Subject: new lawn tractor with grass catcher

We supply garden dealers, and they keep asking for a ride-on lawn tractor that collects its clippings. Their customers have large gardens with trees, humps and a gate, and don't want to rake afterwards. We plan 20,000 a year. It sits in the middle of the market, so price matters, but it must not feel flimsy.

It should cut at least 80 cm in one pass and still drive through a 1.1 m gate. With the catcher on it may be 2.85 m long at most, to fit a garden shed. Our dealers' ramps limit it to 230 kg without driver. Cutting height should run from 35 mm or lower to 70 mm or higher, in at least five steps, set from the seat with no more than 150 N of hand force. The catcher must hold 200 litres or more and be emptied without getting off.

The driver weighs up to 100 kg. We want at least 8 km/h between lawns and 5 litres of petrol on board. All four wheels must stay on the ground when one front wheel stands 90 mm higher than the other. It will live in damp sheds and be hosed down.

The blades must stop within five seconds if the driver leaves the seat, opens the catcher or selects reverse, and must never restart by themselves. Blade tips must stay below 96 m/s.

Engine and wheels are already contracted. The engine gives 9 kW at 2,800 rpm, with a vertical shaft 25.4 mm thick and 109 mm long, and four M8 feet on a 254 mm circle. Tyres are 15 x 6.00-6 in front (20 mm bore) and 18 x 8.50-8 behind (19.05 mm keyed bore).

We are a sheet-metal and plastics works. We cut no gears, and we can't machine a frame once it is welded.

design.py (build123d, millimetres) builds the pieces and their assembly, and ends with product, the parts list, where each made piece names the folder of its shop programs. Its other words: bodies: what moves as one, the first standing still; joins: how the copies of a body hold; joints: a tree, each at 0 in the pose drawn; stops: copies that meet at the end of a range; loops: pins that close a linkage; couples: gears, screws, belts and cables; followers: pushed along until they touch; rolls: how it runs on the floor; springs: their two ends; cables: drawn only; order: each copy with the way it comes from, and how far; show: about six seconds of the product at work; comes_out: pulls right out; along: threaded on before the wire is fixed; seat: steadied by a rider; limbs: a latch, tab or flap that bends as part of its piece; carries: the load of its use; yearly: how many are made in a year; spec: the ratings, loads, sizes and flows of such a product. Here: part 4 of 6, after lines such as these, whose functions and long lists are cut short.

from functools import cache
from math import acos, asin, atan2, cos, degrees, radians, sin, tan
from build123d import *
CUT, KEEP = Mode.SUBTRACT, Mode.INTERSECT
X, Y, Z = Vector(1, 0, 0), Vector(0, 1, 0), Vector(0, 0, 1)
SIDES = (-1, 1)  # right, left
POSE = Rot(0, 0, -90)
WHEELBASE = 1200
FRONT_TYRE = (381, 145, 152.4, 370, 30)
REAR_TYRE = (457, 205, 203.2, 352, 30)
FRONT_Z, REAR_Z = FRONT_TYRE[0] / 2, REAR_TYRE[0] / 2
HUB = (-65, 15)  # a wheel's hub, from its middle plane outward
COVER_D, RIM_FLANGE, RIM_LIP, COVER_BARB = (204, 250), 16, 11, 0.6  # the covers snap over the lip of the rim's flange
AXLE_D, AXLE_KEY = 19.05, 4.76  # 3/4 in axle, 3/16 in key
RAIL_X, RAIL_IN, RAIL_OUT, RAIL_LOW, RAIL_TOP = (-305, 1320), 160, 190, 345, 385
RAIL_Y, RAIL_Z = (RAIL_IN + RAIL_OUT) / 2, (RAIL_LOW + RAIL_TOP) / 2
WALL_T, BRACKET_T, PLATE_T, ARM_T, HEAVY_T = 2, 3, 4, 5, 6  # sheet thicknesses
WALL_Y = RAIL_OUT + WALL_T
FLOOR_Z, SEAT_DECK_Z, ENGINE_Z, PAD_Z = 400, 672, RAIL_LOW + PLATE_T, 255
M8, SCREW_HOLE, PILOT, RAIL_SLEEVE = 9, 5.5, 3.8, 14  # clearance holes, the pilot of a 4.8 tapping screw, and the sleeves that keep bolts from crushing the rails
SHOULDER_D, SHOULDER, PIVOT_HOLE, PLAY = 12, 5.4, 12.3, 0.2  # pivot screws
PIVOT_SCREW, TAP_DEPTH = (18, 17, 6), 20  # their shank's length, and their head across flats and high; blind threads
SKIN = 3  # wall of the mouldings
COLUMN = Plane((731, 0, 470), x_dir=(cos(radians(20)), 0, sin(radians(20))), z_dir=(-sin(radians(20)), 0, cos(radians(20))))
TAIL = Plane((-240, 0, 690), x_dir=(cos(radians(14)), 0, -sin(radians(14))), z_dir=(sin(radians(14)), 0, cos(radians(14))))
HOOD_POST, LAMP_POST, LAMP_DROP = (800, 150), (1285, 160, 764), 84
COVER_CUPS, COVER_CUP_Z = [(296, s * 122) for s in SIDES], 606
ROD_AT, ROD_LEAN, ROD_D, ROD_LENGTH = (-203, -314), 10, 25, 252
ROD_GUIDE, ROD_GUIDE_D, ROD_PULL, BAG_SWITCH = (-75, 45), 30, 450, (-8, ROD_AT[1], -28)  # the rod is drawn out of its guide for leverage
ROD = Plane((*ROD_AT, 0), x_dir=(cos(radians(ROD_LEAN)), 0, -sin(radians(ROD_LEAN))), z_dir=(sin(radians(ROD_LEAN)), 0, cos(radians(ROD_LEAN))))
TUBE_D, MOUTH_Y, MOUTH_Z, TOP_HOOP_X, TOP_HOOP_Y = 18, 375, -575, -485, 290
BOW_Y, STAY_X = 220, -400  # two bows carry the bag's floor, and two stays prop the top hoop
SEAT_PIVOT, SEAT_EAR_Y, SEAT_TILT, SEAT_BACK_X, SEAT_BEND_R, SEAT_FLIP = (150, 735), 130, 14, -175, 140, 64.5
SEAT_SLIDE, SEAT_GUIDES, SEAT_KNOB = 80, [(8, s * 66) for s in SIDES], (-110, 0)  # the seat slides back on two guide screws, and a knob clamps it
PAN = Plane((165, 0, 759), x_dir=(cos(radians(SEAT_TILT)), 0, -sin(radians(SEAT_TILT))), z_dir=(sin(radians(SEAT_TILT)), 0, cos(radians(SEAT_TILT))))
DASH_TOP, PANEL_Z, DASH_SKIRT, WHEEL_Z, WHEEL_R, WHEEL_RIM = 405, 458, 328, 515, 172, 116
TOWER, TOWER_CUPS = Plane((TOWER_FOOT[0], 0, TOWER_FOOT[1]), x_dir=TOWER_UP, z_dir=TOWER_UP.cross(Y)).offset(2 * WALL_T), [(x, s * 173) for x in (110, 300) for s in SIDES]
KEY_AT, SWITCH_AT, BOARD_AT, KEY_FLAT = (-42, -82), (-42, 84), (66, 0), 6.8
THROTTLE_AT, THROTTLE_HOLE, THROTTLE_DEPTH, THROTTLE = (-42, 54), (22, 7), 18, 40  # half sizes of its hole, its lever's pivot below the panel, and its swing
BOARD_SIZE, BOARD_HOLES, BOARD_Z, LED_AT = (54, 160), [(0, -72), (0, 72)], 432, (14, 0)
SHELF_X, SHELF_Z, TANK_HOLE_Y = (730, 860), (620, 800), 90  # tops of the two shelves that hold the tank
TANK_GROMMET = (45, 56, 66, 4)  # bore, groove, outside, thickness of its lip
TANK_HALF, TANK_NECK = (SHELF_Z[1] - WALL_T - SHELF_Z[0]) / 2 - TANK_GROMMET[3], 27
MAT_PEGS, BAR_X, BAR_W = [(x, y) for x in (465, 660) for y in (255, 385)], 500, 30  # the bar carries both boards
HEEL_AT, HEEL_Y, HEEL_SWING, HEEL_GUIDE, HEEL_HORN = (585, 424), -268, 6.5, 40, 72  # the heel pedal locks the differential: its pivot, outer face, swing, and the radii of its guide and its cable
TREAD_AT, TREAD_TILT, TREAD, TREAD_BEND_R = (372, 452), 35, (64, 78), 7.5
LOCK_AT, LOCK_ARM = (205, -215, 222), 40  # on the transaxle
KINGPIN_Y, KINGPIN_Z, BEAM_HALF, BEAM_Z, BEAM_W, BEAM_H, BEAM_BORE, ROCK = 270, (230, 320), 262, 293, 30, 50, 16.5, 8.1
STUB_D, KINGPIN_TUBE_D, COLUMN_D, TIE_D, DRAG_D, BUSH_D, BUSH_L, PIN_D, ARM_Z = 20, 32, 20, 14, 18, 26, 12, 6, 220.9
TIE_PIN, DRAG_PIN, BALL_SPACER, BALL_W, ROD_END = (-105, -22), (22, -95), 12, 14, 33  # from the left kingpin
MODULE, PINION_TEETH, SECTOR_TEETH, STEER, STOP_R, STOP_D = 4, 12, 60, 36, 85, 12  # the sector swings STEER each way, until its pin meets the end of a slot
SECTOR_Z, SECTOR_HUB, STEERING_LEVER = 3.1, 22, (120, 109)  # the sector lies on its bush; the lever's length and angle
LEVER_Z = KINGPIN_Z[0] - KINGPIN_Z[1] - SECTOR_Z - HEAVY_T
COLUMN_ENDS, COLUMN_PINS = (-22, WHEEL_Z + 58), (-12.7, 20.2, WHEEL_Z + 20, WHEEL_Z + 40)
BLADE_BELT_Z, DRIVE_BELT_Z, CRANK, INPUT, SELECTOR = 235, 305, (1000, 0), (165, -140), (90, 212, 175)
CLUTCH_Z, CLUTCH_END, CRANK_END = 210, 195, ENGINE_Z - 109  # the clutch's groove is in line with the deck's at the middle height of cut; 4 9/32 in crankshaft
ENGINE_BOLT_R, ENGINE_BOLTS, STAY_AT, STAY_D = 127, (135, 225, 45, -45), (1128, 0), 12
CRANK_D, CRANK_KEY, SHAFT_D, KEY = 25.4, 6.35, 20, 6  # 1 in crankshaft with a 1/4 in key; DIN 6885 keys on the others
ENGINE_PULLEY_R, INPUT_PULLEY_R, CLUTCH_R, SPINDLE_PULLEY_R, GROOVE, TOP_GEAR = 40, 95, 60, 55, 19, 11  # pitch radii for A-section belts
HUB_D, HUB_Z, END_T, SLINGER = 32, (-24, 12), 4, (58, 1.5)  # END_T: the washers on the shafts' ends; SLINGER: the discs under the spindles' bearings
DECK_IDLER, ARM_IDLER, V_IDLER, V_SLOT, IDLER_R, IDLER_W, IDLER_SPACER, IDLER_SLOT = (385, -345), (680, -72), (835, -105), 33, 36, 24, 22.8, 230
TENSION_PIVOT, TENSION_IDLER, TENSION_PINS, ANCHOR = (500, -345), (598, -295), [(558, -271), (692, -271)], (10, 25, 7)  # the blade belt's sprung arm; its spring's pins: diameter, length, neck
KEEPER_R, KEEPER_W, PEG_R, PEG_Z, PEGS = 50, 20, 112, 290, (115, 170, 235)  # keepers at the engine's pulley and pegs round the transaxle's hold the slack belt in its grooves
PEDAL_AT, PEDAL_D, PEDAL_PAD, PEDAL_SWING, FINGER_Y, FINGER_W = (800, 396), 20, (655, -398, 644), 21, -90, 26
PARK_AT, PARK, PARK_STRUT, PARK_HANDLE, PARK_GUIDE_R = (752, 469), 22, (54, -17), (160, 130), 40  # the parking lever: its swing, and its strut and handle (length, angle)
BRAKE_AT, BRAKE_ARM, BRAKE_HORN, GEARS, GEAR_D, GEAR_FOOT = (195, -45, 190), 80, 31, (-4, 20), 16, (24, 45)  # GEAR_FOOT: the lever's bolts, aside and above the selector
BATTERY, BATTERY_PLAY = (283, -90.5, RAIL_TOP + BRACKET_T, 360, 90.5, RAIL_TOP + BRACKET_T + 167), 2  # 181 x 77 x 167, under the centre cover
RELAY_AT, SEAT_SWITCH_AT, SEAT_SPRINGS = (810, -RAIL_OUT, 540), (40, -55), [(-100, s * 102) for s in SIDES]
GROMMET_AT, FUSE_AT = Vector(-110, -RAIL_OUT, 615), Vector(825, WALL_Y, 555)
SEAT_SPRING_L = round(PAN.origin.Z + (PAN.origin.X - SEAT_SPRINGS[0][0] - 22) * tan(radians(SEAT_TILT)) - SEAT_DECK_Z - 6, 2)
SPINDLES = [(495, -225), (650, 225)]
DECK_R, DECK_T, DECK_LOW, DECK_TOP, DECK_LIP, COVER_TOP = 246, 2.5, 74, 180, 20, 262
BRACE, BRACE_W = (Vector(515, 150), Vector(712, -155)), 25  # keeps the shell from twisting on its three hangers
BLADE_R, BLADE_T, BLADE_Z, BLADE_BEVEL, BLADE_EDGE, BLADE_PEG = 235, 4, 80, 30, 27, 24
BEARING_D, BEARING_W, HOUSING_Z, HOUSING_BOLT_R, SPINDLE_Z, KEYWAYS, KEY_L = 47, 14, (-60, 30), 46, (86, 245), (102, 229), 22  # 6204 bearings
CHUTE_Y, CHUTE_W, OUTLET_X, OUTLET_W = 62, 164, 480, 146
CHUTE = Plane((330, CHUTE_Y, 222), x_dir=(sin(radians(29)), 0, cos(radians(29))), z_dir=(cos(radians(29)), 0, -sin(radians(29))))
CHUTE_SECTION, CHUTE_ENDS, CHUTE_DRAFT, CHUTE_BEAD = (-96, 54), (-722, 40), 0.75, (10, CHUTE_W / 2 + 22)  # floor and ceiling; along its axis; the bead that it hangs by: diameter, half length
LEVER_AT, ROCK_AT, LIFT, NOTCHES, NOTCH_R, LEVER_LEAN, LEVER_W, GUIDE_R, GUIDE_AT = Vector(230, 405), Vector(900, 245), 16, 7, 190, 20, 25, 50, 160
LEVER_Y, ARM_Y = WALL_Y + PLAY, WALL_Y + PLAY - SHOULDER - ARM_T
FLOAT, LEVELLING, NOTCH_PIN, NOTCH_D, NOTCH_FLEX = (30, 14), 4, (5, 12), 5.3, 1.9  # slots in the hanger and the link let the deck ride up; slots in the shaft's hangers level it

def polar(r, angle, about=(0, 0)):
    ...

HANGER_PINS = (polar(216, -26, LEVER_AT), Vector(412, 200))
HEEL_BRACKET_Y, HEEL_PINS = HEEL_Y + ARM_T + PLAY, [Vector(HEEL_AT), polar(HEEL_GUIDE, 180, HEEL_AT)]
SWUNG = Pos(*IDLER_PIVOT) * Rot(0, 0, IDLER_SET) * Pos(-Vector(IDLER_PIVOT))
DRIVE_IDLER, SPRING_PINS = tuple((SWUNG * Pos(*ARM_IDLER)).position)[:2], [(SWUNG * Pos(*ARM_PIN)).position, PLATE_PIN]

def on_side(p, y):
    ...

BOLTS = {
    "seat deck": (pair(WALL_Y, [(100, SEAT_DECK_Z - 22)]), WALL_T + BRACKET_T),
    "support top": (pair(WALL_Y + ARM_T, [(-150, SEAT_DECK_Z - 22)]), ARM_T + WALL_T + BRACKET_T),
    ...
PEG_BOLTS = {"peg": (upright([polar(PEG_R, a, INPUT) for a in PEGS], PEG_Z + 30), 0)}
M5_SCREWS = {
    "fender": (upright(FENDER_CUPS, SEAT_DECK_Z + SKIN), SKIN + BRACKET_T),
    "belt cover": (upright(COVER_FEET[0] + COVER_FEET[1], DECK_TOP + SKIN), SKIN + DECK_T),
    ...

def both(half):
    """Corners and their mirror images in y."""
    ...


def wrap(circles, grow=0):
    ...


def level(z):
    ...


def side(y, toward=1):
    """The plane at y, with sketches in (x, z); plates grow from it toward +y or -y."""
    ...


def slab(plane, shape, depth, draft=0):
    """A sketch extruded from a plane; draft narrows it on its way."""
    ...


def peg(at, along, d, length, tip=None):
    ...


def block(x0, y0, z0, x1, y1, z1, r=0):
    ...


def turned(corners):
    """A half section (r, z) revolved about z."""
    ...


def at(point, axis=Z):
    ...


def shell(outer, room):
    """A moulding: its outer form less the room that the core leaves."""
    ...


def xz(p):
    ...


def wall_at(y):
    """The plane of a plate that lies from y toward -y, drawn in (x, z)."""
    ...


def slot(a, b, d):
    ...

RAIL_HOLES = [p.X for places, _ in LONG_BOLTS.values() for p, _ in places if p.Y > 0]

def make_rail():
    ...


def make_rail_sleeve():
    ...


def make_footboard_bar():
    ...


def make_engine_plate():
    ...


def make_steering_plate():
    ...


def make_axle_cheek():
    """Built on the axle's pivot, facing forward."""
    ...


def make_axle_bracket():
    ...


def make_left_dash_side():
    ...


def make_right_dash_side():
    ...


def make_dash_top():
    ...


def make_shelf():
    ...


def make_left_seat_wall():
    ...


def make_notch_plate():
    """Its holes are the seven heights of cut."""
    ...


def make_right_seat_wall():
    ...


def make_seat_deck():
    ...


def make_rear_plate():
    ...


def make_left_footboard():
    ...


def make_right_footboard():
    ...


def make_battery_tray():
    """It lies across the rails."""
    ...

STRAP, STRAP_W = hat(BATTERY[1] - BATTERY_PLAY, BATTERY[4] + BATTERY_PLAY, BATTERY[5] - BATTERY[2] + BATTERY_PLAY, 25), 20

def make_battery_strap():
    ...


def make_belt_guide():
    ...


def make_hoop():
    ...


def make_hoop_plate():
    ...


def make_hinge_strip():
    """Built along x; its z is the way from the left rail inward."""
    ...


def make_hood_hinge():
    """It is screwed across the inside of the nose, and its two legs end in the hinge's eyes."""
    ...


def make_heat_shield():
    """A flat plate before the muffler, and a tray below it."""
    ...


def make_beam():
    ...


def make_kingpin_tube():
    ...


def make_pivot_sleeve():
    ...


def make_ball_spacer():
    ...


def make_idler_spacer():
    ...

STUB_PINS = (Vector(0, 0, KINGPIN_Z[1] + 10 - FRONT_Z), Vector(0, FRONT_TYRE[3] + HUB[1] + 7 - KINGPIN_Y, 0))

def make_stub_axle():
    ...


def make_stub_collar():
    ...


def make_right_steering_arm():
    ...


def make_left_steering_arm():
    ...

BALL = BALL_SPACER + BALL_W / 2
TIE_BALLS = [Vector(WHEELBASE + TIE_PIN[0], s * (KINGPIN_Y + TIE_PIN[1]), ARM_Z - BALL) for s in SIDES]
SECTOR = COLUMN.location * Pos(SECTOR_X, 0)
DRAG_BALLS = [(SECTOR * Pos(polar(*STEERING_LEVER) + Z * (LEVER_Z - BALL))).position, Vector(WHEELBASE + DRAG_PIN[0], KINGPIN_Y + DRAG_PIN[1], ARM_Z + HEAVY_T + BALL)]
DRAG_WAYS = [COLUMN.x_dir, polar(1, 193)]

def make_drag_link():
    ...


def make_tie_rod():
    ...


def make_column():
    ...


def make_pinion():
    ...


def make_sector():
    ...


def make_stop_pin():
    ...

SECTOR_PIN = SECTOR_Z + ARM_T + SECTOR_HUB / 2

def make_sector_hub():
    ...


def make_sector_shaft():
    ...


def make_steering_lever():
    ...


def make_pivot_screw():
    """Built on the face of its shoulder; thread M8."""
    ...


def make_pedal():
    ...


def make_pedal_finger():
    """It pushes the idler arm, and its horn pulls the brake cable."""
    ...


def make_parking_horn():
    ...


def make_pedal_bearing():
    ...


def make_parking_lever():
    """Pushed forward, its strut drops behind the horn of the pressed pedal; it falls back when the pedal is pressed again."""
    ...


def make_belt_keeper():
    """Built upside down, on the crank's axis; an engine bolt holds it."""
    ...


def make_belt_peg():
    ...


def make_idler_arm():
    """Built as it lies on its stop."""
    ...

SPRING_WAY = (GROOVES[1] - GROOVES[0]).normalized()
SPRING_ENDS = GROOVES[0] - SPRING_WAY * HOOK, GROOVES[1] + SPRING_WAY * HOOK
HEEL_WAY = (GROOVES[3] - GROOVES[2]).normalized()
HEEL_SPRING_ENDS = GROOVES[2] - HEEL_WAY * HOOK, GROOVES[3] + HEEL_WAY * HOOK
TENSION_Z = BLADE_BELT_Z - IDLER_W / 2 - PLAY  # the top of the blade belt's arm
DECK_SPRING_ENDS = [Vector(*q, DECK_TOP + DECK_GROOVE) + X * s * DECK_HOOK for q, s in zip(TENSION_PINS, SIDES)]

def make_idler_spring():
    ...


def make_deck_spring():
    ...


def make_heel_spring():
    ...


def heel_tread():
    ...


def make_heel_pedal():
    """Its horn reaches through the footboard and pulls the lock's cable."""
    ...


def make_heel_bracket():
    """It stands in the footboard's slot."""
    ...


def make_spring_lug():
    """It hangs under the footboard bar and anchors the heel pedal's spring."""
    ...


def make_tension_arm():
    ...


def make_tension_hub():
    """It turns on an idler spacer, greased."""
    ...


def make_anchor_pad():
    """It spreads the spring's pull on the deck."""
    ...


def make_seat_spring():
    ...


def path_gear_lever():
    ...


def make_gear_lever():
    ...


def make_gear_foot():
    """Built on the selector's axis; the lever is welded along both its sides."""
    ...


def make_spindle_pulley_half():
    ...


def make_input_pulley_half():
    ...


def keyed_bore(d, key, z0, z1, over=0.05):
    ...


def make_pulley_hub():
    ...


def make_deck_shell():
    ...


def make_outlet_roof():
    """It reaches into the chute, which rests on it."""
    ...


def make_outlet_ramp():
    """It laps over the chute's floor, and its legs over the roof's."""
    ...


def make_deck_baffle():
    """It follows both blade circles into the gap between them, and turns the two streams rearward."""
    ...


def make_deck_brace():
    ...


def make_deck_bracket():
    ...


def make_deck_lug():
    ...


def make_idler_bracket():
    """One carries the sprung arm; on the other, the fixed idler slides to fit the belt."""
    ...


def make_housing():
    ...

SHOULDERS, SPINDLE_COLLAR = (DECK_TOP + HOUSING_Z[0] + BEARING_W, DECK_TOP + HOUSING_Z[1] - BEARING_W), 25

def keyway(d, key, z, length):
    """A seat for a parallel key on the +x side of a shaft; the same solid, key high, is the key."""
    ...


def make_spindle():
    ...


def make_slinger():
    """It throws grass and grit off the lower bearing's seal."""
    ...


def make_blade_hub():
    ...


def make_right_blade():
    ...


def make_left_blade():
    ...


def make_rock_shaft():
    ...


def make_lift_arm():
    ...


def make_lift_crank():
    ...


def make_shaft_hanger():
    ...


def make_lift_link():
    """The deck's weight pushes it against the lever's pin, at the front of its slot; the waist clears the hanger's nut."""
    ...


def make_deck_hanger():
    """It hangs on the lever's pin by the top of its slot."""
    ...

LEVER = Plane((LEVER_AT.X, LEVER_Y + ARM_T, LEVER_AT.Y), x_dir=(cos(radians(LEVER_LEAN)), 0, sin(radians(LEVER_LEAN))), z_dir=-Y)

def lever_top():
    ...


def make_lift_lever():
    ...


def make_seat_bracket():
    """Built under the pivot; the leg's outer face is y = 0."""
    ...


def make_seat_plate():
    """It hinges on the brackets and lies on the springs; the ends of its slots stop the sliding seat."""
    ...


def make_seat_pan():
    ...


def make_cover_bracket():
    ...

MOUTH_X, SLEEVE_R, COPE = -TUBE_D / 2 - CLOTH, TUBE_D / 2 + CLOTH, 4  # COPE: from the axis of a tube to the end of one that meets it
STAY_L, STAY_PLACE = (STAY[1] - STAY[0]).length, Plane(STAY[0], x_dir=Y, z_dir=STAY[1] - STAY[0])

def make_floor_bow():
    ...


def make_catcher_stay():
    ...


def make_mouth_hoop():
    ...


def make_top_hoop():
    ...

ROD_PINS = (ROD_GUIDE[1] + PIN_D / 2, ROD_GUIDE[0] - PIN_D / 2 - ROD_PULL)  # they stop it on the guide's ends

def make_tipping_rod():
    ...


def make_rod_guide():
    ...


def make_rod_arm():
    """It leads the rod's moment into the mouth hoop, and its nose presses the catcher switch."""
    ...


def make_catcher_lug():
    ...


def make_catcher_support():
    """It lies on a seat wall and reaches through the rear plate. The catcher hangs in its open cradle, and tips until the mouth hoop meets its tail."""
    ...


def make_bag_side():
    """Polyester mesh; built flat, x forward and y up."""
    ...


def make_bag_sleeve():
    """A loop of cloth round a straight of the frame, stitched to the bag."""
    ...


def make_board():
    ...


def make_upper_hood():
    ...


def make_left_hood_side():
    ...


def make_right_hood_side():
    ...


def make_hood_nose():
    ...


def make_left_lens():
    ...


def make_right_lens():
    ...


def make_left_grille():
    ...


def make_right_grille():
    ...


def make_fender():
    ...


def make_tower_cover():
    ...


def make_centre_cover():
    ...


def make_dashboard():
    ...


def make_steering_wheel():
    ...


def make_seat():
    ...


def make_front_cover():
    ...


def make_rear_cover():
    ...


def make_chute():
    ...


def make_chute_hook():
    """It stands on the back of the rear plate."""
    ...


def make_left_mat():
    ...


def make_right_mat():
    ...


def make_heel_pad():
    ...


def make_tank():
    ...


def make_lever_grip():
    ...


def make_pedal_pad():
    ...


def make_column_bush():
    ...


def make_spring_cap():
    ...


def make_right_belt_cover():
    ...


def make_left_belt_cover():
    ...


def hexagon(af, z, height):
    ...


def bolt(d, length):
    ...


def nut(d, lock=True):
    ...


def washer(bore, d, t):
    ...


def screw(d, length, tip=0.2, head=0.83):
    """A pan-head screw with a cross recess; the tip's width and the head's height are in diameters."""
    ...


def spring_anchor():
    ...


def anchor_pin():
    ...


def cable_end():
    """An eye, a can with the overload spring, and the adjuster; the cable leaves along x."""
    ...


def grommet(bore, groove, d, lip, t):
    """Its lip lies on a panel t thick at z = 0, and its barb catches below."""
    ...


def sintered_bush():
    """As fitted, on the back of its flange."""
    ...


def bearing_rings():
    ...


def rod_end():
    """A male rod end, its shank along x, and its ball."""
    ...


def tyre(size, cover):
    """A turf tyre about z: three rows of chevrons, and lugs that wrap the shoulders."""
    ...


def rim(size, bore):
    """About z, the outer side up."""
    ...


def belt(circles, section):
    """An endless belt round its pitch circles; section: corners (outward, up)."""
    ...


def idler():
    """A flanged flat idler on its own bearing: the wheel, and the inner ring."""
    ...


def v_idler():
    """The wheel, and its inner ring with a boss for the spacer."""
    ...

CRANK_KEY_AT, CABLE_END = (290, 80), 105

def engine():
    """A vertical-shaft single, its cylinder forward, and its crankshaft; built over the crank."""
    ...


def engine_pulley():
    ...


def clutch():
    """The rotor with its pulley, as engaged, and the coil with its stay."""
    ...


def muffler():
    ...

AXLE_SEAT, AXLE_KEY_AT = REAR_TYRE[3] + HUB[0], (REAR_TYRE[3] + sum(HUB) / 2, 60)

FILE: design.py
def transaxle():
    """Five speeds, reverse, differential with lock, and brake: case, axle, input shaft, selector, brake arm and lock arm."""
    (ix, iy), (sx, sy, sz), (bx, by, bz), (lx, ly, lz) = INPUT, SELECTOR, BRAKE_AT, LOCK_AT
    with BuildPart() as case:
        add([block(58, -215, 170, 235, -68, 274, 25), peg((0, -150, REAR_Z), Y, 150, 100), peg((0, -215, REAR_Z), Y, 52, 430), block(0, -150, 180, 70, -68, 270), peg((sx, -80, sz), Y, 40, 285), slab(side(160), slot((0, REAR_Z), (sx, sz), 24), 20)])
        add([slab(level(250), slot(polar(70, a, INPUT), polar(PEG_R, a, INPUT), 22), 23) + peg(polar(PEG_R, a, INPUT) + Z * 250, Z, 18, PEG_Z - 250) for a in PEGS])
        add([block(-45, s * RAIL_Y - 18, 215, 45, s * RAIL_Y + 18, PAD_Z) for s in SIDES])
        add([peg((0, -220, REAR_Z), Y, 25.1, 440), peg((0, -110, REAR_Z), Y, 40.2, 20.2), peg((ix, iy, 230), Z, 26.1, 50), peg((bx, by, bz), -Y, 14.1, 50.1), peg(LOCK_AT, Y, 14.1, 30.1)], mode=CUT)
        add([*(peg(q, -Z, 8, 24) for q, _ in BOLTS["transaxle"][0]), *(peg(q, -Z, 8, 54) for q, _ in PEG_BOLTS["peg"][0]), peg((sx, 160, sz), Y, 20.1, 50)], mode=CUT)
    end = REAR_TYRE[3] + HUB[1]
    half = shell(turned([(0, 0), (12.5, 0), (12.5, AXLE_SEAT), (AXLE_D / 2, AXLE_SEAT), (AXLE_D / 2, end + 0.1), (9, end + 0.1), (9, end + 1.4), (AXLE_D / 2, end + 1.4), (AXLE_D / 2, end + 6), (0, end + 6)]), keyway(AXLE_D, AXLE_KEY, *AXLE_KEY_AT))
    axle = half.moved(AXLES[0]).fuse(half.moved(AXLES[1]), peg((0, -109.9, REAR_Z), Y, 40, 20))
    shaft = shell(peg((0, 0, 230.1), Z, 26, DRIVE_BELT_Z - 254.1) + peg((0, 0, 250), Z, SHAFT_D, DRIVE_BELT_Z - 240), [peg((0, 0, DRIVE_BELT_Z + 10), -Z, 8, TAP_DEPTH), keyway(SHAFT_D, KEY, DRIVE_BELT_Z - 6, KEY_L)])
    arm = slab(side(sy, -1), wrap([(sx, sz, 16), *((sx + s * GEAR_FOOT[0], sz + GEAR_FOOT[1], 12) for s in SIDES[::-1])]), HEAVY_T)
    selector = shell(peg((sx, 160.1, sz), Y, 20, 47) + arm, [peg(q, -Y, M8, 12) for q, _ in BOLTS["gear lever"][0]])
    brake = shell(peg((bx, by + 7, bz), -Y, 14, 57) + slab(side(by + WALL_T), wrap([(bx, bz, 14), (bx, bz + BRAKE_ARM, 8)]), ARM_T), peg((bx, by, bz + BRAKE_ARM), Y, 5.3, 10))
    lock = shell(peg((lx, ly - 7, lz), Y, 14, 37) + slab(side(ly - 7), wrap([(lx, lz, 12), (lx, lz + LOCK_ARM, 8)]), ARM_T), peg((lx, ly, lz + LOCK_ARM), -Y, 6, 10))
    return case.part, axle, shaft, selector, brake, lock


AXLES = [Plane((0, 0, REAR_Z), x_dir=X, z_dir=Y * s).location for s in SIDES]


def snap_in(t, top):
    """The barrel of a switch that snaps into a 16.2 hole in a panel t thick, with what stands on it."""
    return turned([(0, -36), (7.6, -36), (7.6, -t - 6), (8.6, -t), (8, -t), (8, 0), (13, 0), (13, 4, 2), (0, 4)]).fuse(*top)

def key_switch():
    return snap_in(SKIN, [block(-1, -4, 3, 1, 4, 16), peg((-3, 0, 25), X, 24, 6)]) - block(KEY_FLAT, -9, -37, 10, 9, 0)


def fuse_holder():
    return snap_in(WALL_T, [turned([(0, 3), (10, 3), (10, 18, 2), (0, 18)])])


def led_lens():
    return turned([(0, -9), (2.2, -9), (2.9, -SKIN), (2.5, -SKIN), (2.5, 0), (4.5, 0), (4.5, 2, 1.5), (0, 2)])


def throttle():
    """A snap-in housing, and its lever as it stands at idle."""
    x, y = (size - 0.1 for size in THROTTLE_HOLE)
    pivot, tips = (0, -THROTTLE_DEPTH), [xz(polar(48, 90 + s * THROTTLE / 2, (0, -THROTTLE_DEPTH))) for s in SIDES]
    body = slab(Plane.YZ.offset(-x), [(s * u, v) for s in (1, -1) for u, v in [(y - 0.4, -30), (y - 0.4, -9), (y + 0.7, -SKIN), (y, -SKIN), (y, 0), (y + 4, 0), (y + 4, 3)][::s]], 2 * x)
    pin = peg((0, -2, pivot[1]), Y, 4, 4)
    lever = slab(side(-1.5), slot(pivot, tips[1], 10), 3) + peg(on_side(tips[1], -8), Y, 16, 16)
    return (body - slab(side(-1.6), wrap([(*pivot, 5.05), *((*q, 5.05) for q in tips)]), 3.2)) + pin, shell(lever, peg((0, -2, pivot[1]), Y, 4.1, 4))


def blade_switch():
    return snap_in(SKIN, [turned([(0, 3), (6, 3), (6, 14), (12, 18), (12, 24, 3), (0, 24)])])


def seat_switch():
    reach = PAN.origin.Z + (PAN.origin.X - SEAT_SWITCH_AT[0] - 5) * tan(radians(SEAT_TILT)) - SEAT_DECK_Z
    return snap_in(BRACKET_T, [peg((0, 0, 3), Z, 20, 45), peg((0, 0, 3), Z, 10, reach - 3)])


def catcher_switch():
    return snap_in(WALL_T, [peg((0, 0, 3), Z, 10, -BAG_SWITCH[0] - 3)])


def battery():
    x0, y0, z0, x1, y1, z1 = BATTERY
    box = block(*BATTERY)
    return box.fillet(4, box.edges()).fuse(*(peg((x1 - 14, y, z1 - 1), Z, 12, 8) for y in (y0 + 18, y1 - 18)))


def relay():
    return shell(block(-38, -12, 0, 38, 12, 2, 5).fuse(peg((0, 0, 0), Z, 42, 48), *(peg((x, 0, 47), Z, 6, 14) for x in (-11, 11))), [peg((x, 0, 0), Z, SCREW_HOLE, 2) for x in (-30, 30)])


def lamp():
    return shell(block(-8, -8, -2, 17, 8, 0).fuse(block(15, -8, 10 - LAMP_DROP, 17, 8, -1), peg((14, 0, -LAMP_DROP), X, 30, 34, 48)), peg((0, 0, -2), Z, SCREW_HOLE, 2))


def tank_cap():
    return turned([(0, 0), (22.8, 0), (22.8, -9), (22.1, -10.2), (22.8, -16), (30, -16), (30, 8, 4), (0, 8)])


def fuel_tap():
    return shell(turned([(0, 8), (5.6, 8), (6.5, SKIN), (6, SKIN), (6, 0), (10, 0), (10, -22), (3.5, -22), (3.5, -38), (0, -38)]), peg((0, 0, -40), Z, 4, 50))


def star_knob():
    """Built on the face that clamps."""
    star = peg((0, 0, 13), Z, 50, 17).cut(*(peg(polar(28, a), Z, 16, 31) for a in range(0, 360, 60)))
    return star.fuse(peg((0, 0, 0), Z, 22, 14), peg((0, 0, 0), -Z, 8, 20))


def ball_knob():
    return shell(Solid.make_sphere(25) & block(-25, -25, -21, 25, 25, 25), peg((0, 0, -21), Z, GEAR_D - 0.08, 28))  # its tolerance ring grips the lever


# ---------------------------------------------------------------- where the copies stand
def heads(table):
    return [at(p, a) for group in table.values() for p, a in (group[0] if isinstance(group, tuple) else group)]


def nuts(table):
    return [at(p - a * grip, -a) for places, grip in table.values() if grip for p, a in places]


def facing(point, x, z):
    return Plane(Vector(point), x_dir=x, z_dir=z).location


WHEELS = [[facing((x, s * size[3], size[0] / 2), X, Y * s) for s in SIDES] for x, size in ((WHEELBASE, FRONT_TYRE), (0, REAR_TYRE))]
KINGPINS = [*(Pos(WHEELBASE, s * KINGPIN_Y) for s in SIDES), SECTOR * Pos(0, 0, -KINGPIN_Z[1])]  # the sector's shaft turns in a third such tube
STUBS = [Pos(WHEELBASE, s * KINGPIN_Y, FRONT_Z) * Rot(0, 0, 90 - 90 * s) for s in SIDES]
DECKS = [Pos(*c) for c in SPINDLES]
PULLEYS = [*(d * Pos(0, 0, BLADE_BELT_Z) for d in DECKS), Pos(*INPUT, DRIVE_BELT_Z)]
IDLERS = [Pos(*DRIVE_IDLER, DRIVE_BELT_Z), Pos(*DECK_IDLER, BLADE_BELT_Z), Pos(*V_IDLER, DRIVE_BELT_Z), Pos(*TENSION_IDLER, BLADE_BELT_Z - PLAY)]
POST_Z = BLADE_BELT_Z - IDLER_W / 2 - IDLER_SPACER
BRAKE_ENDS = Vector(PEDAL_AT[0], FINGER_Y + 5, PEDAL_AT[1] + BRAKE_HORN), Vector(BRAKE_AT) + Vector(0, WALL_T, BRAKE_ARM)
BRAKE_END = Plane(BRAKE_ENDS[1], x_dir=polar(1, 12).rotate(Axis.X, 90), z_dir=-Y)
LOCK_ENDS = Vector(HEEL_AT[0], HEEL_Y - 2, HEEL_AT[1] - HEEL_HORN), Vector(LOCK_AT) + Vector(0, -9, LOCK_ARM)
ROD_PLACE = TAIL.location * ROD.location
BEARINGS = [d * Pos(0, 0, z) for d in DECKS for z in (SHOULDERS[0] - BEARING_W, SHOULDERS[1])]
BALLS = [(TIE_BALLS[0], Y, Z, Z), (TIE_BALLS[1], -Y, Z, Z), (DRAG_BALLS[0], DRAG_WAYS[0], COLUMN.z_dir, DRAG_WAYS[0].cross(Y)), (DRAG_BALLS[1], DRAG_WAYS[1], -Z, Z)]  # centre, shank, bolt, eye
BALL_TOPS = [p + a * (BALL + HEAVY_T) for p, _, a, _ in BALLS]
BATTERY_MIDDLE, BATTERY_HALF = (Vector(BATTERY[:3]) + Vector(BATTERY[3:])) / 2, (Vector(BATTERY[3:]) - Vector(BATTERY[:3])) / 2
BATTERY_PADS = [(Z, BATTERY_HALF.Z, 0, Y), *((Y * s, BATTERY_HALF.Y, 0, Z) for s in SIDES), *((X * s, BATTERY_HALF.X, 14 - BATTERY_HALF.Z, Y) for s in SIDES)]  # three in the strap, two in the tray
TANK_AT = Vector(sum(SHELF_X) / 2, 0, (sum(SHELF_Z) - WALL_T) / 2)
FILLER_AT, TAP_AT = Vector(TANK_AT.X, -TANK_HOLE_Y, TANK_AT.Z + TANK_HALF + TANK_NECK), Vector(TANK_AT.X, TANK_HOLE_Y, TANK_AT.Z - TANK_HALF - 22)
BOARD_PLACE = COLUMN.location * Pos(*BOARD_AT, BOARD_Z) * Rot(0, 180, 0)
SLEEVES = [(middle + way * s * reach, way) for middle, way, reach in (*((Vector(MOUTH_X, s * MOUTH_Y, MOUTH_Z / 2), Z, 190) for s in SIDES), (Vector(MOUTH_X, 0, MOUTH_Z), Y, 175), (Vector(TOP_HOOP_X, 0, 0), Y, 175)) for s in SIDES]
DRIVE_BELT = [(*CRANK, ENGINE_PULLEY_R), (*INPUT, INPUT_PULLEY_R), (*DRIVE_IDLER, -IDLER_R), (*V_IDLER, ENGINE_PULLEY_R)]
A_SECTION, AA_SECTION = both([(-5, -4.8), (0, -6.4), (5, -6.4)]), both([(-5, -4.8), (0, -6.5), (5, -4.8)])
BLADE_BELT = [(*CRANK, CLUTCH_R, CLUTCH_Z - BLADE_BELT_Z), (*SPINDLES[1], SPINDLE_PULLEY_R), (*DECK_IDLER, IDLER_R), (*SPINDLES[0], -SPINDLE_PULLEY_R), (*TENSION_IDLER, IDLER_R, -PLAY)]

if __name__ == "__main__":
    rail, cheek, bracket, shelf, hoop_plate, hinge_strip = make_rail(), make_axle_cheek(), make_axle_bracket(), make_shelf(), make_hoop_plate(), make_hinge_strip()
    kingpin_tube, bush, stub, collar, ball_spacer, idler_spacer = make_kingpin_tube(), sintered_bush(), make_stub_axle(), make_stub_collar(), make_ball_spacer(), make_idler_spacer()
    housing, spindle, blade_hub, hub, small_half, big_half = make_housing(), make_spindle(), make_blade_hub(), make_pulley_hub(), make_spindle_pulley_half(), make_input_pulley_half()
    deck_bracket, shaft_hanger, seat_bracket, seat_spring, spring_cap, lug, bag_side = make_deck_bracket(), make_shaft_hanger(), make_seat_bracket(), make_seat_spring(), make_spring_cap(), make_catcher_lug(), make_bag_side()
    rail_sleeve, pedal_bearing, keeper, support, (v_wheel_on_ring, v_ring) = make_rail_sleeve(), make_pedal_bearing(), make_belt_keeper(), make_catcher_support(), v_idler()
    cover_bracket, sleeve, pivot_screw, front_cover, rear_cover = make_cover_bracket(), make_bag_sleeve(), make_pivot_screw(), make_front_cover(), make_rear_cover()
    front_tyre, rear_tyre, front_rim, rear_rim = tyre(FRONT_TYRE, COVER_D[0]), tyre(REAR_TYRE, COVER_D[1]), rim(FRONT_TYRE, peg((0, 0, -70), Z, STUB_D + 0.15, 90)), rim(REAR_TYRE, keyed_bore(AXLE_D, AXLE_KEY, -70, 20))
    (motor, crankshaft), (rotor, coil), (case, axle, input_shaft, selector, brake_arm, lock_arm) = engine(), clutch(), transaxle()
    (inner_ring, outer_ring), (eye, ball), (idler_wheel, idler_ring), headlamp = bearing_rings(), rod_end(), idler(), lamp()
    m8x20, anchor, m8x50, m10x45, m10x65, m5, m8, m10, jam = bolt(8, 20), spring_anchor(), bolt(8, 50), bolt(10, 45), bolt(10, 65), nut(5), nut(8), nut(10), nut(10, False)
    short_screw, board_screw, m5x16, pin, key, axle_key = screw(4.8, 16), screw(2.9, 9.5), screw(5, 16, 0.76, 0.74), peg((0, 0, -15), Z, PIN_D, 30), keyway(SHAFT_D, KEY, 0, KEY_L), keyway(AXLE_D, AXLE_KEY, *AXLE_KEY_AT)

    idler_bracket, belt_peg, slinger, bow, stay, hook, anchor_post = make_idler_bracket(), make_belt_peg(), make_slinger(), make_floor_bow(), make_catcher_stay(), make_chute_hook(), anchor_pin()
    pad = block(-75, -STRAP_W / 2, -0.6, 75, STRAP_W / 2, BATTERY_PLAY)
    thick_washer, tank_grommet, (throttle_housing, throttle_lever) = washer(10.5, 34, END_T), grommet(*TANK_GROMMET, WALL_T), throttle()
    m20_washer, end_washer, shim, circlip = washer(21, 37, 3), washer(8.4, 30, END_T), washer(20.1, 28, 1), washer(18, 26, 1.2) - block(0, -1.5, 0, 15, 1.5, 2)
    assembly = Compound(children=[
        *[POSE * Pos(0, s * RAIL_Y, RAIL_Z) * rail for s in SIDES],  # Rail
        *[POSE * at((x, s * RAIL_IN, RAIL_Z), Y * s) * rail_sleeve for s in SIDES for x in RAIL_HOLES],  # Rail sleeve
        POSE * Pos(BAR_X, 0, RAIL_TOP) * make_footboard_bar(),  # Footboard bar-1
        POSE * make_engine_plate(),  # Engine plate-1

        *[POSE * facing((*CRANK, RAIL_LOW), polar(1, a), -Z) * keeper for a in ENGINE_BOLTS[2:]],  # Belt keeper
        *[POSE * Pos(polar(PEG_R, a, INPUT) + Z * PEG_Z) * belt_peg for a in PEGS],  # Belt peg
        POSE * facing((BAR_X, 0, RAIL_TOP), Y, -Z) * make_belt_guide(),  # Belt guide-1
        POSE * make_steering_plate(),  # Steering plate-1
        *[POSE * Pos(WHEELBASE, 0, BEAM_Z) * Rot(0, 0, a) * cheek for a in (0, 180)],  # Axle cheek
        *[POSE * Pos(0, s * RAIL_Y, PAD_Z) * bracket for s in SIDES],  # Axle bracket
        POSE * make_right_dash_side(),  # Right dash side-1
        POSE * make_left_dash_side(),  # Left dash side-1
        POSE * make_dash_top(),  # Dash top-1
        *[POSE * Pos(0, 0, z - SHELF_Z[0]) * shelf for z in SHELF_Z],  # Shelf
        POSE * make_right_seat_wall(),  # Right seat wall-1
        POSE * make_left_seat_wall(),  # Left seat wall-1
        POSE * wall_at(RAIL_OUT).location * make_notch_plate(),  # Notch plate-1
        POSE * make_seat_deck(),  # Seat deck-1
        POSE * make_rear_plate(),  # Rear plate-1
        *[POSE * TAIL.location * wall_at(CHUTE_Y + s * (CHUTE_BEAD[1] - 6) + PLATE_T / 2).location * hook for s in SIDES],  # Chute hook
        POSE * make_right_footboard(),  # Right footboard-1
        POSE * make_left_footboard(),  # Left footboard-1
        POSE * make_right_mat(),  # Right mat-1
        POSE * make_left_mat(),  # Left mat-1
        POSE * make_hoop(),  # Guard hoop-1
        *[POSE * Pos(0, y, 0) * hoop_plate for y in (-RAIL_OUT - PLATE_T, RAIL_OUT)],  # Hoop plate
        *[POSE * facing((0, s * RAIL_IN, RAIL_Z), X, Y * -s) * hinge_strip for s in SIDES],  # Hinge strip
        POSE * Pos(WHEELBASE, 0, BEAM_Z) * make_beam(),  # Axle beam-1
        *[POSE * place * Pos(0, 0, KINGPIN_Z[0]) * kingpin_tube for place in KINGPINS],  # Kingpin tube
        POSE * at((WHEELBASE - BEAM_W / 2 - 0.5, 0, BEAM_Z), X) * make_pivot_sleeve(),  # Pivot sleeve-1
        POSE * at((WHEELBASE + BEAM_W / 2 + 0.5 + PLATE_T, 0, BEAM_Z), X) * bolt(12, 55),  # Axle bolt-1
        POSE * at((WHEELBASE - BEAM_W / 2 - 0.5 - PLATE_T, 0, BEAM_Z), -X) * nut(12),  # Locknut M12-1
        *[POSE * copy for copy in (*(place * at((0, 0, z - 3 * way), Z * way) * bush for place in KINGPINS for z, way in zip(KINGPIN_Z, (1, -1))), COLUMN.location * at((0, 0, DASH_TOP + 3), -Z) * bush)],  # Bush
        *[POSE * place * stub for place in STUBS],  # Stub axle
        *[POSE * w * Pos(0, 0, HUB[0] - 0.1 - BRACKET_T) * collar for w in WHEELS[0]],  # Stub collar
        POSE * Pos(WHEELBASE, -KINGPIN_Y, ARM_Z) * make_right_steering_arm(),  # Right steering arm-1
        POSE * Pos(WHEELBASE, KINGPIN_Y, ARM_Z) * make_left_steering_arm(),  # Left steering arm-1
        POSE * at(TIE_BALLS[0] + Y * ROD_END, Y) * make_tie_rod(),  # Tie rod-1
        POSE * make_drag_link(),  # Drag link-1
        *[POSE * facing(p, way, up) * eye for p, way, _, up in BALLS],  # Rod end
        *[POSE * at(p, a) * ball for p, _, a, _ in BALLS],  # Rod end ball
        *[POSE * at(p + way * ROD_END, -way) * jam for p, way, *_ in BALLS],  # Jam nut
        *[POSE * at(p + a * (BALL_W / 2), a) * ball_spacer for p, _, a, _ in BALLS],  # Ball spacer
        *[POSE * at(top, b[2]) * m10x45 for top, b in zip(BALL_TOPS, BALLS)],  # Ball bolt
        *[POSE * copy for copy in (*(at(p - a * (BALL_W / 2), -a) * m10 for p, _, a, _ in BALLS), *(i * at((0, 0, z), -Z) * m10 for i, z in zip(IDLERS, (-IDLER_W / 2, -IDLER_W / 2 - IDLER_SPACER - BRACKET_T, -7, -IDLER_W / 2 - ARM_T))), at((*TENSION_PIVOT, POST_Z - BRACKET_T), -Z) * m10)],  # Locknut M10
        POSE * COLUMN.location * make_column(),  # Column-1
        POSE * COLUMN.location * Pos(0, 0, -BRACKET_T - 3) * make_column_bush(),  # Column bush-1
        POSE * COLUMN.location * Pos(0, 0, PLAY) * make_pinion(),  # Pinion-1
        POSE * SECTOR * Pos(0, 0, SECTOR_Z) * make_sector(),  # Sector-1
        POSE * SECTOR * Pos(STOP_R, 0, -5) * make_stop_pin(),  # Stop pin-1
        POSE * SECTOR * Pos(0, 0, SECTOR_Z + ARM_T) * make_sector_hub(),  # Sector hub-1
        POSE * SECTOR * make_sector_shaft(),  # Sector shaft-1
        POSE * SECTOR * Pos(0, 0, LEVER_Z) * make_steering_lever(),  # Steering lever-1
        POSE * COLUMN.location * Pos(0, 0, WHEEL_Z) * make_steering_wheel(),  # Steering wheel-1
        *[POSE * copy for copy in (*(place * at(q, X) * pin for place in STUBS for q in STUB_PINS), *(COLUMN.location * at((0, 0, z), X) * pin for z in COLUMN_PINS), *(ROD_PLACE * at((0, 0, z), X) * pin for z in ROD_PINS), SECTOR * at((0, 0, SECTOR_PIN), Y) * pin)],  # Spring pin
        *[POSE * copy for copy in (*(p * m20_washer for place in STUBS for p in (place * at(STUB_PINS[0] - Z * 3.1, -Z), place * at(STUB_PINS[1] - Y * 3.1, -Y))), COLUMN.location * Pos(0, 0, COLUMN_PINS[0] + 3.1) * m20_washer, *(at(on_side(ROCK_AT, s * (RAIL_OUT - 0.1)), Y * -s) * m20_washer for s in SIDES))],  # Washer
        *[POSE * w * front_rim for w in WHEELS[0]],  # Front rim
        *[POSE * w * front_tyre for w in WHEELS[0]],  # Front tyre
        *[POSE * w * Pos(0, 0, FRONT_TYRE[1] / 2 - 20.5 + RIM_LIP) * front_cover for w in WHEELS[0]],  # Front cover
        *[POSE * w * rear_rim for w in WHEELS[1]],  # Rear rim
        *[POSE * w * rear_tyre for w in WHEELS[1]],  # Rear tyre
        *[POSE * w * Pos(0, 0, REAR_TYRE[1] / 2 - 20.5 + RIM_LIP) * rear_cover for w in WHEELS[1]],  # Rear cover
        *[POSE * place * axle_key for place in AXLES],  # Axle key
        *[POSE * w * Pos(0, 0, HUB[1] + 0.15) * circlip for w in WHEELS[1]],  # Circlip
        POSE * case,  # Transaxle-1
        POSE * axle,  # Rear axle-1
        POSE * Pos(*INPUT) * input_shaft,  # Input shaft-1
        POSE * selector,  # Selector-1
        POSE * brake_arm,  # Brake arm-1
        POSE * lock_arm,  # Lock arm-1
        POSE * BRAKE_END.location * cable_end(),  # Brake cable end-1
        POSE * make_gear_lever(),  # Gear lever-1
        POSE * facing(Vector(SELECTOR) + Y * ARM_T, X, -Y) * make_gear_foot(),  # Gear foot-1
        POSE * at(Vector(path_gear_lever()[0][-1]) - Z * 7) * ball_knob(),  # Gear knob-1
        POSE * Pos(*CRANK) * motor,  # Engine-1
        POSE * Pos(*CRANK) * crankshaft,  # Crankshaft-1
        POSE * Pos(*CRANK) * keyway(CRANK_D, CRANK_KEY, *CRANK_KEY_AT),  # Crank key-1
        POSE * Pos(*CRANK) * engine_pulley(),  # Engine pulley-1
        POSE * Pos(*CRANK) * rotor,  # Clutch rotor-1
        POSE * Pos(*CRANK) * coil,  # Clutch coil-1
        POSE * Pos(*STAY_AT, ENGINE_Z) * grommet(STAY_D + 1, 20, 27, 3, PLATE_T),  # Stay grommet-1
        POSE * at((*CRANK, CLUTCH_END - END_T), -Z) * bolt(10, 70),  # Crank bolt-1
        *[POSE * Pos(*q, z) * thick_washer for q, z in ((CRANK, CLUTCH_END - END_T), (TENSION_PIVOT, POST_Z + IDLER_SPACER))],  # Thick washer
        POSE * muffler(),  # Muffler-1
        POSE * make_heat_shield(),  # Heat shield-1
        *[POSE * place * hub for place in PULLEYS],  # Pulley hub
        *[POSE * place * Rot(a, 0, 0) * small_half for place in PULLEYS[:2] for a in (0, 180)],  # Spindle pulley half
        *[POSE * PULLEYS[2] * Rot(a, 0, 0) * big_half for a in (0, 180)],  # Input pulley half
        *[POSE * copy for copy in (*(d * Pos(0, 0, z) * key for d in DECKS for z in KEYWAYS), Pos(*INPUT, DRIVE_BELT_Z - 6) * key)],  # Key
        *[POSE * at(p, -a) * end_washer for name in ("blade", "pulley", "input", "handle") for p, a in BOLTS[name][0]],  # End washer
        *[POSE * place * idler_wheel for place in (*IDLERS[:2], IDLERS[3])],  # Idler
        *[POSE * place * idler_ring for place in (*IDLERS[:2], IDLERS[3])],  # Idler ring
        POSE * IDLERS[2] * v_wheel_on_ring,  # V idler-1
        POSE * IDLERS[2] * v_ring,  # V idler ring-1
        *[POSE * Pos(*q, z) * idler_spacer for q, z in ((DRIVE_IDLER, DRIVE_BELT_Z + IDLER_W / 2), (DECK_IDLER, POST_Z), (V_IDLER, RAIL_LOW - IDLER_SPACER), (TENSION_PIVOT, POST_Z))],  # Idler spacer
        *[POSE * place * Pos(0, 0, z) * m10x65 for place, z in zip(IDLERS, (IDLER_W / 2 + IDLER_SPACER + ARM_T, IDLER_W / 2, ENGINE_Z - DRIVE_BELT_Z))],  # Idler bolt
        POSE * SWUNG * Pos(0, 0, RAIL_LOW - PLAY - ARM_T) * make_idler_arm(),  # Idler arm-1
        POSE * Pos(0, 0, TENSION_Z - ARM_T) * make_tension_arm(),  # Tension arm-1
        POSE * Pos(*TENSION_PIVOT, POST_Z + PLAY) * make_tension_hub(),  # Tension hub-1
        *[POSE * Pos(*q, z) * m10x45 for q, z in ((TENSION_IDLER, TENSION_Z + IDLER_W), (TENSION_PIVOT, POST_Z + IDLER_SPACER + END_T))],  # Tension bolt
        *[POSE * at((*q, z), way) * anchor_post for q, z, way in zip(TENSION_PINS, (TENSION_Z, DECK_TOP), (-Z, Z))],  # Anchor pin
        POSE * Pos(*TENSION_PINS[1], DECK_TOP) * make_anchor_pad(),  # Anchor pad-1
        POSE * facing(DECK_SPRING_ENDS[0], Y, X) * make_deck_spring(),  # Deck spring-1
        POSE * facing(SPRING_ENDS[0], Y, SPRING_WAY) * make_idler_spring(),  # Idler spring-1
        POSE * Pos(0, 0, DRIVE_BELT_Z) * belt(DRIVE_BELT, A_SECTION),  # Drive belt-1
        POSE * Pos(0, 0, BLADE_BELT_Z) * belt(BLADE_BELT, AA_SECTION),  # Blade belt-1
        POSE * make_pedal(),  # Pedal-1
        POSE * facing(on_side(PEDAL_AT, FINGER_Y + HEAVY_T / 2), X, -Y) * make_pedal_finger(),  # Pedal finger-1
        POSE * facing(on_side(PEDAL_AT, WALL_Y + 1 + HEAVY_T), X, -Y) * make_parking_horn(),  # Parking horn-1
        POSE * facing(Vector(PEDAL_PAD) + Y * 35, Vector(-2, 0, -3), Y) * make_pedal_pad(),  # Pedal pad-1
        *[POSE * wall_at(y).location * pedal_bearing for y in (ARM_T - RAIL_IN, RAIL_IN)],  # Pedal bearing

        POSE * facing(on_side(PARK_AT, WALL_Y + PLAY + ARM_T), X, -Y) * make_parking_lever(),  # Parking lever-1
        POSE * wall_at(HEEL_BRACKET_Y + PLATE_T).location * make_heel_bracket(),  # Heel bracket-1
        POSE * wall_at(HEEL_BRACKET_Y + PLATE_T).location * make_spring_lug(),  # Spring lug-1
        POSE * make_heel_pedal(),  # Heel pedal-1
        POSE * heel_tread()[1].location * Pos(TREAD[0] / 2, TREAD[1] / 2, ARM_T) * make_heel_pad(),  # Heel pad-1
        POSE * facing(HEEL_SPRING_ENDS[0], HEEL_WAY.cross(Y), HEEL_WAY) * make_heel_spring(),  # Heel spring-1
        POSE * make_deck_shell(),  # Deck shell-1

        POSE * facing(BRACE[0] + Z * (DECK_TOP + BRACE_W / 2), Z, BRACE[1] - BRACE[0]) * make_deck_brace(),  # Deck brace-1
        POSE * make_outlet_roof(),  # Outlet roof-1
        POSE * make_outlet_ramp(),  # Outlet ramp-1
        POSE * facing((Vector(SPINDLES[0]) + Vector(SPINDLES[1])) / 2 + Z * (DECK_TOP + DECK_LOW) / 2, (Vector(SPINDLES[1]) - Vector(SPINDLES[0])).cross(Z), Vector(SPINDLES[1]) - Vector(SPINDLES[0])) * make_deck_baffle(),  # Deck baffle-1
        *[POSE * wall_at(y).location * deck_bracket for y in (-ARM_Y + PLAY + ARM_T, ARM_Y - PLAY)],  # Deck bracket
        POSE * facing(on_side(HANGER_PINS[1], LEVER_Y + ARM_T), X, -Y) * make_deck_lug(),  # Deck lug-1
        *[POSE * Pos(*q, DECK_TOP) * Rot(0, 0, a) * idler_bracket for q, a in ((DECK_IDLER, IDLER_SLOT), (TENSION_PIVOT, 0))],  # Idler bracket
        *[POSE * d * Pos(0, 0, DECK_TOP) * housing for d in DECKS],  # Spindle housing
        *[POSE * d * spindle for d in DECKS],  # Spindle
        *[POSE * place * inner_ring for place in BEARINGS],  # Bearing inner ring
        *[POSE * place * outer_ring for place in BEARINGS],  # Bearing outer ring
        *[POSE * d * Pos(0, 0, z) * shim for d in DECKS for z in (DECK_TOP + HOUSING_Z[0] - 1, DECK_TOP + HOUSING_Z[1])],  # Shim
        *[POSE * d * Pos(0, 0, DECK_TOP + HOUSING_Z[0] - 1 - SLINGER[1]) * slinger for d in DECKS],  # Slinger
        *[POSE * d * Pos(0, 0, BLADE_Z + BLADE_T) * blade_hub for d in DECKS],  # Blade hub
        POSE * DECKS[0] * Pos(0, 0, BLADE_Z) * make_right_blade(),  # Right blade-1
        POSE * DECKS[1] * Pos(0, 0, BLADE_Z) * make_left_blade(),  # Left blade-1
        POSE * make_right_belt_cover(),  # Right belt cover-1
        POSE * make_left_belt_cover(),  # Left belt cover-1
        POSE * at(on_side(ROCK_AT, 0), Y) * make_rock_shaft(),  # Rock shaft-1
        POSE * wall_at(-ARM_Y).location * make_lift_arm(),  # Lift arm-1
        POSE * wall_at(ARM_Y + ARM_T).location * make_lift_crank(),  # Lift crank-1
        *[POSE * wall_at(y).location * shaft_hanger for y in (-RAIL_OUT, RAIL_OUT + PLATE_T)],  # Shaft hanger
        POSE * wall_at(WALL_Y).location * make_lift_link(),  # Lift link-1
        POSE * wall_at(LEVER_Y + 2 * ARM_T + PLAY).location * make_deck_hanger(),  # Deck hanger-1
        POSE * make_lift_lever(),  # Lift lever-1
        POSE * LEVER.location * Pos(0, NOTCH_R, 0) * peg((0, 0, 0), Z, *NOTCH_PIN),  # Notch pin-1
        POSE * facing(lever_top()[1].from_local_coords((LEVER_W / 2, 105, ARM_T / 2)), lever_top()[1].x_dir, lever_top()[1].y_dir) * make_lever_grip(),  # Lever grip-1
        POSE * CHUTE.location * make_chute(),  # Chute-1
        POSE * at(TANK_AT) * make_tank(),  # Tank-1
        *[POSE * at(TANK_AT + Vector(0, s * TANK_HOLE_Y, -way * (TANK_HALF + TANK_GROMMET[3])), Z * way) * tank_grommet for way in (1, -1) for s in SIDES],  # Tank grommet
        POSE * at(FILLER_AT) * tank_cap(),  # Tank cap-1
        POSE * at(TAP_AT) * fuel_tap(),  # Fuel tap-1
        POSE * make_battery_tray(),  # Battery tray-1
        POSE * battery(),  # Battery-1
        POSE * facing((M5_SCREWS["strap"][0][0][0].X, 0, BATTERY[2]), Y, Z) * make_battery_strap(),  # Battery strap-1
        *[POSE * facing(BATTERY_MIDDLE + way * half + Z * up, along, way) * pad for way, half, up, along in BATTERY_PADS],  # Battery pad
        POSE * facing(RELAY_AT, X, Y) * relay(),  # Starter relay-1
        POSE * COLUMN.location * make_dashboard(),  # Dashboard-1
        POSE * COLUMN.location * Pos(*KEY_AT, PANEL_Z) * key_switch(),  # Key switch-1
        POSE * COLUMN.location * Pos(*SWITCH_AT, PANEL_Z) * blade_switch(),  # Blade switch-1
        POSE * COLUMN.location * Pos(*THROTTLE_AT, PANEL_Z) * throttle_housing,  # Throttle control-1
        POSE * COLUMN.location * Pos(*THROTTLE_AT, PANEL_Z) * throttle_lever,  # Throttle lever-1
        POSE * COLUMN.location * Pos(BOARD_AT[0] - LED_AT[0], 0, PANEL_Z) * led_lens(),  # LED lens-1
        POSE * at(FUSE_AT, Y) * fuse_holder(),  # Fuse holder-1
        POSE * Pos(*SEAT_SWITCH_AT, SEAT_DECK_Z) * seat_switch(),  # Seat switch-1
        POSE * TAIL.location * at((0, *BAG_SWITCH[1:]), -X) * catcher_switch(),  # Catcher switch-1
        POSE * at(GROMMET_AT - Y * WALL_T, -Y) * grommet(8, 12, 16, 2, WALL_T),  # Grommet-1
        POSE * BOARD_PLACE * make_board(),  # Interlock board-1
        *[POSE * BOARD_PLACE * Pos(*q, 1.6) * board_screw for q in BOARD_HOLES],  # Board screw
        POSE * make_upper_hood(),  # Upper hood-1
        POSE * make_hood_nose(),  # Hood nose-1
        POSE * make_hood_hinge(),  # Hood hinge-1
        POSE * make_right_hood_side(),  # Right hood side-1
        POSE * make_left_hood_side(),  # Left hood side-1
        POSE * make_right_grille(),  # Right grille-1
        POSE * make_left_grille(),  # Left grille-1
        POSE * make_right_lens(),  # Right lens-1
        POSE * make_left_lens(),  # Left lens-1
        *[POSE * Pos(LAMP_POST[0], s * LAMP_POST[1], LAMP_POST[2] - SKIN) * headlamp for s in SIDES],  # Lamp
        POSE * make_fender(),  # Fender shell-1
        POSE * make_centre_cover(),  # Centre cover-1
        POSE * TOWER.location * make_tower_cover(),  # Tower cover-1
        *[POSE * Pos(SEAT_PIVOT[0], s * SEAT_EAR_Y, SEAT_DECK_Z) * Rot(0, 0, 90 - 90 * s) * seat_bracket for s in SIDES],  # Seat bracket
        *[POSE * Pos(*q, SEAT_DECK_Z + 3) * seat_spring for q in SEAT_SPRINGS],  # Seat spring
        *[POSE * at((*q, z), Z * way) * spring_cap for q in SEAT_SPRINGS for z, way in ((SEAT_DECK_Z, 1), (SEAT_DECK_Z + SEAT_SPRING_L + 6, -1))],  # Spring cap
        *[POSE * Pos(0, y) * cover_bracket for _, y in COVER_CUPS],  # Cover bracket
        POSE * make_seat_plate(),  # Seat plate-1
        POSE * make_seat_pan(),  # Seat pan-1
        POSE * PAN.location * Pos(*SEAT_KNOB, ARM_T + PLATE_T) * shell(hexagon(14, 0, 6.5), peg((0, 0, 0), Z, 8, 6.5)),  # Weld nut-1
        POSE * PAN.location * at(SEAT_KNOB, -Z) * star_knob(),  # Seat knob-1
        POSE * make_seat(),  # Seat-1
        *[POSE * TAIL.location * wall_at(y).location * support for y in (-WALL_Y, WALL_Y + ARM_T)],  # Catcher support
        POSE * TAIL.location * make_mouth_hoop(),  # Mouth hoop-1
        POSE * TAIL.location * make_top_hoop(),  # Top hoop-1
        *[POSE * TAIL.location * Pos(0, s * BOW_Y) * bow for s in SIDES],  # Floor bow
        *[POSE * TAIL.location * Pos(0, s * TOP_HOOP_Y) * STAY_PLACE.location * stay for s in SIDES],  # Catcher stay
        POSE * ROD_PLACE * make_tipping_rod(),  # Tipping rod-1
        POSE * ROD_PLACE * Pos(0, 0, ROD_GUIDE[0]) * make_rod_guide(),  # Rod guide-1
        POSE * TAIL.location * wall_at(ROD_AT[1] + ARM_T / 2).location * make_rod_arm(),  # Rod arm-1
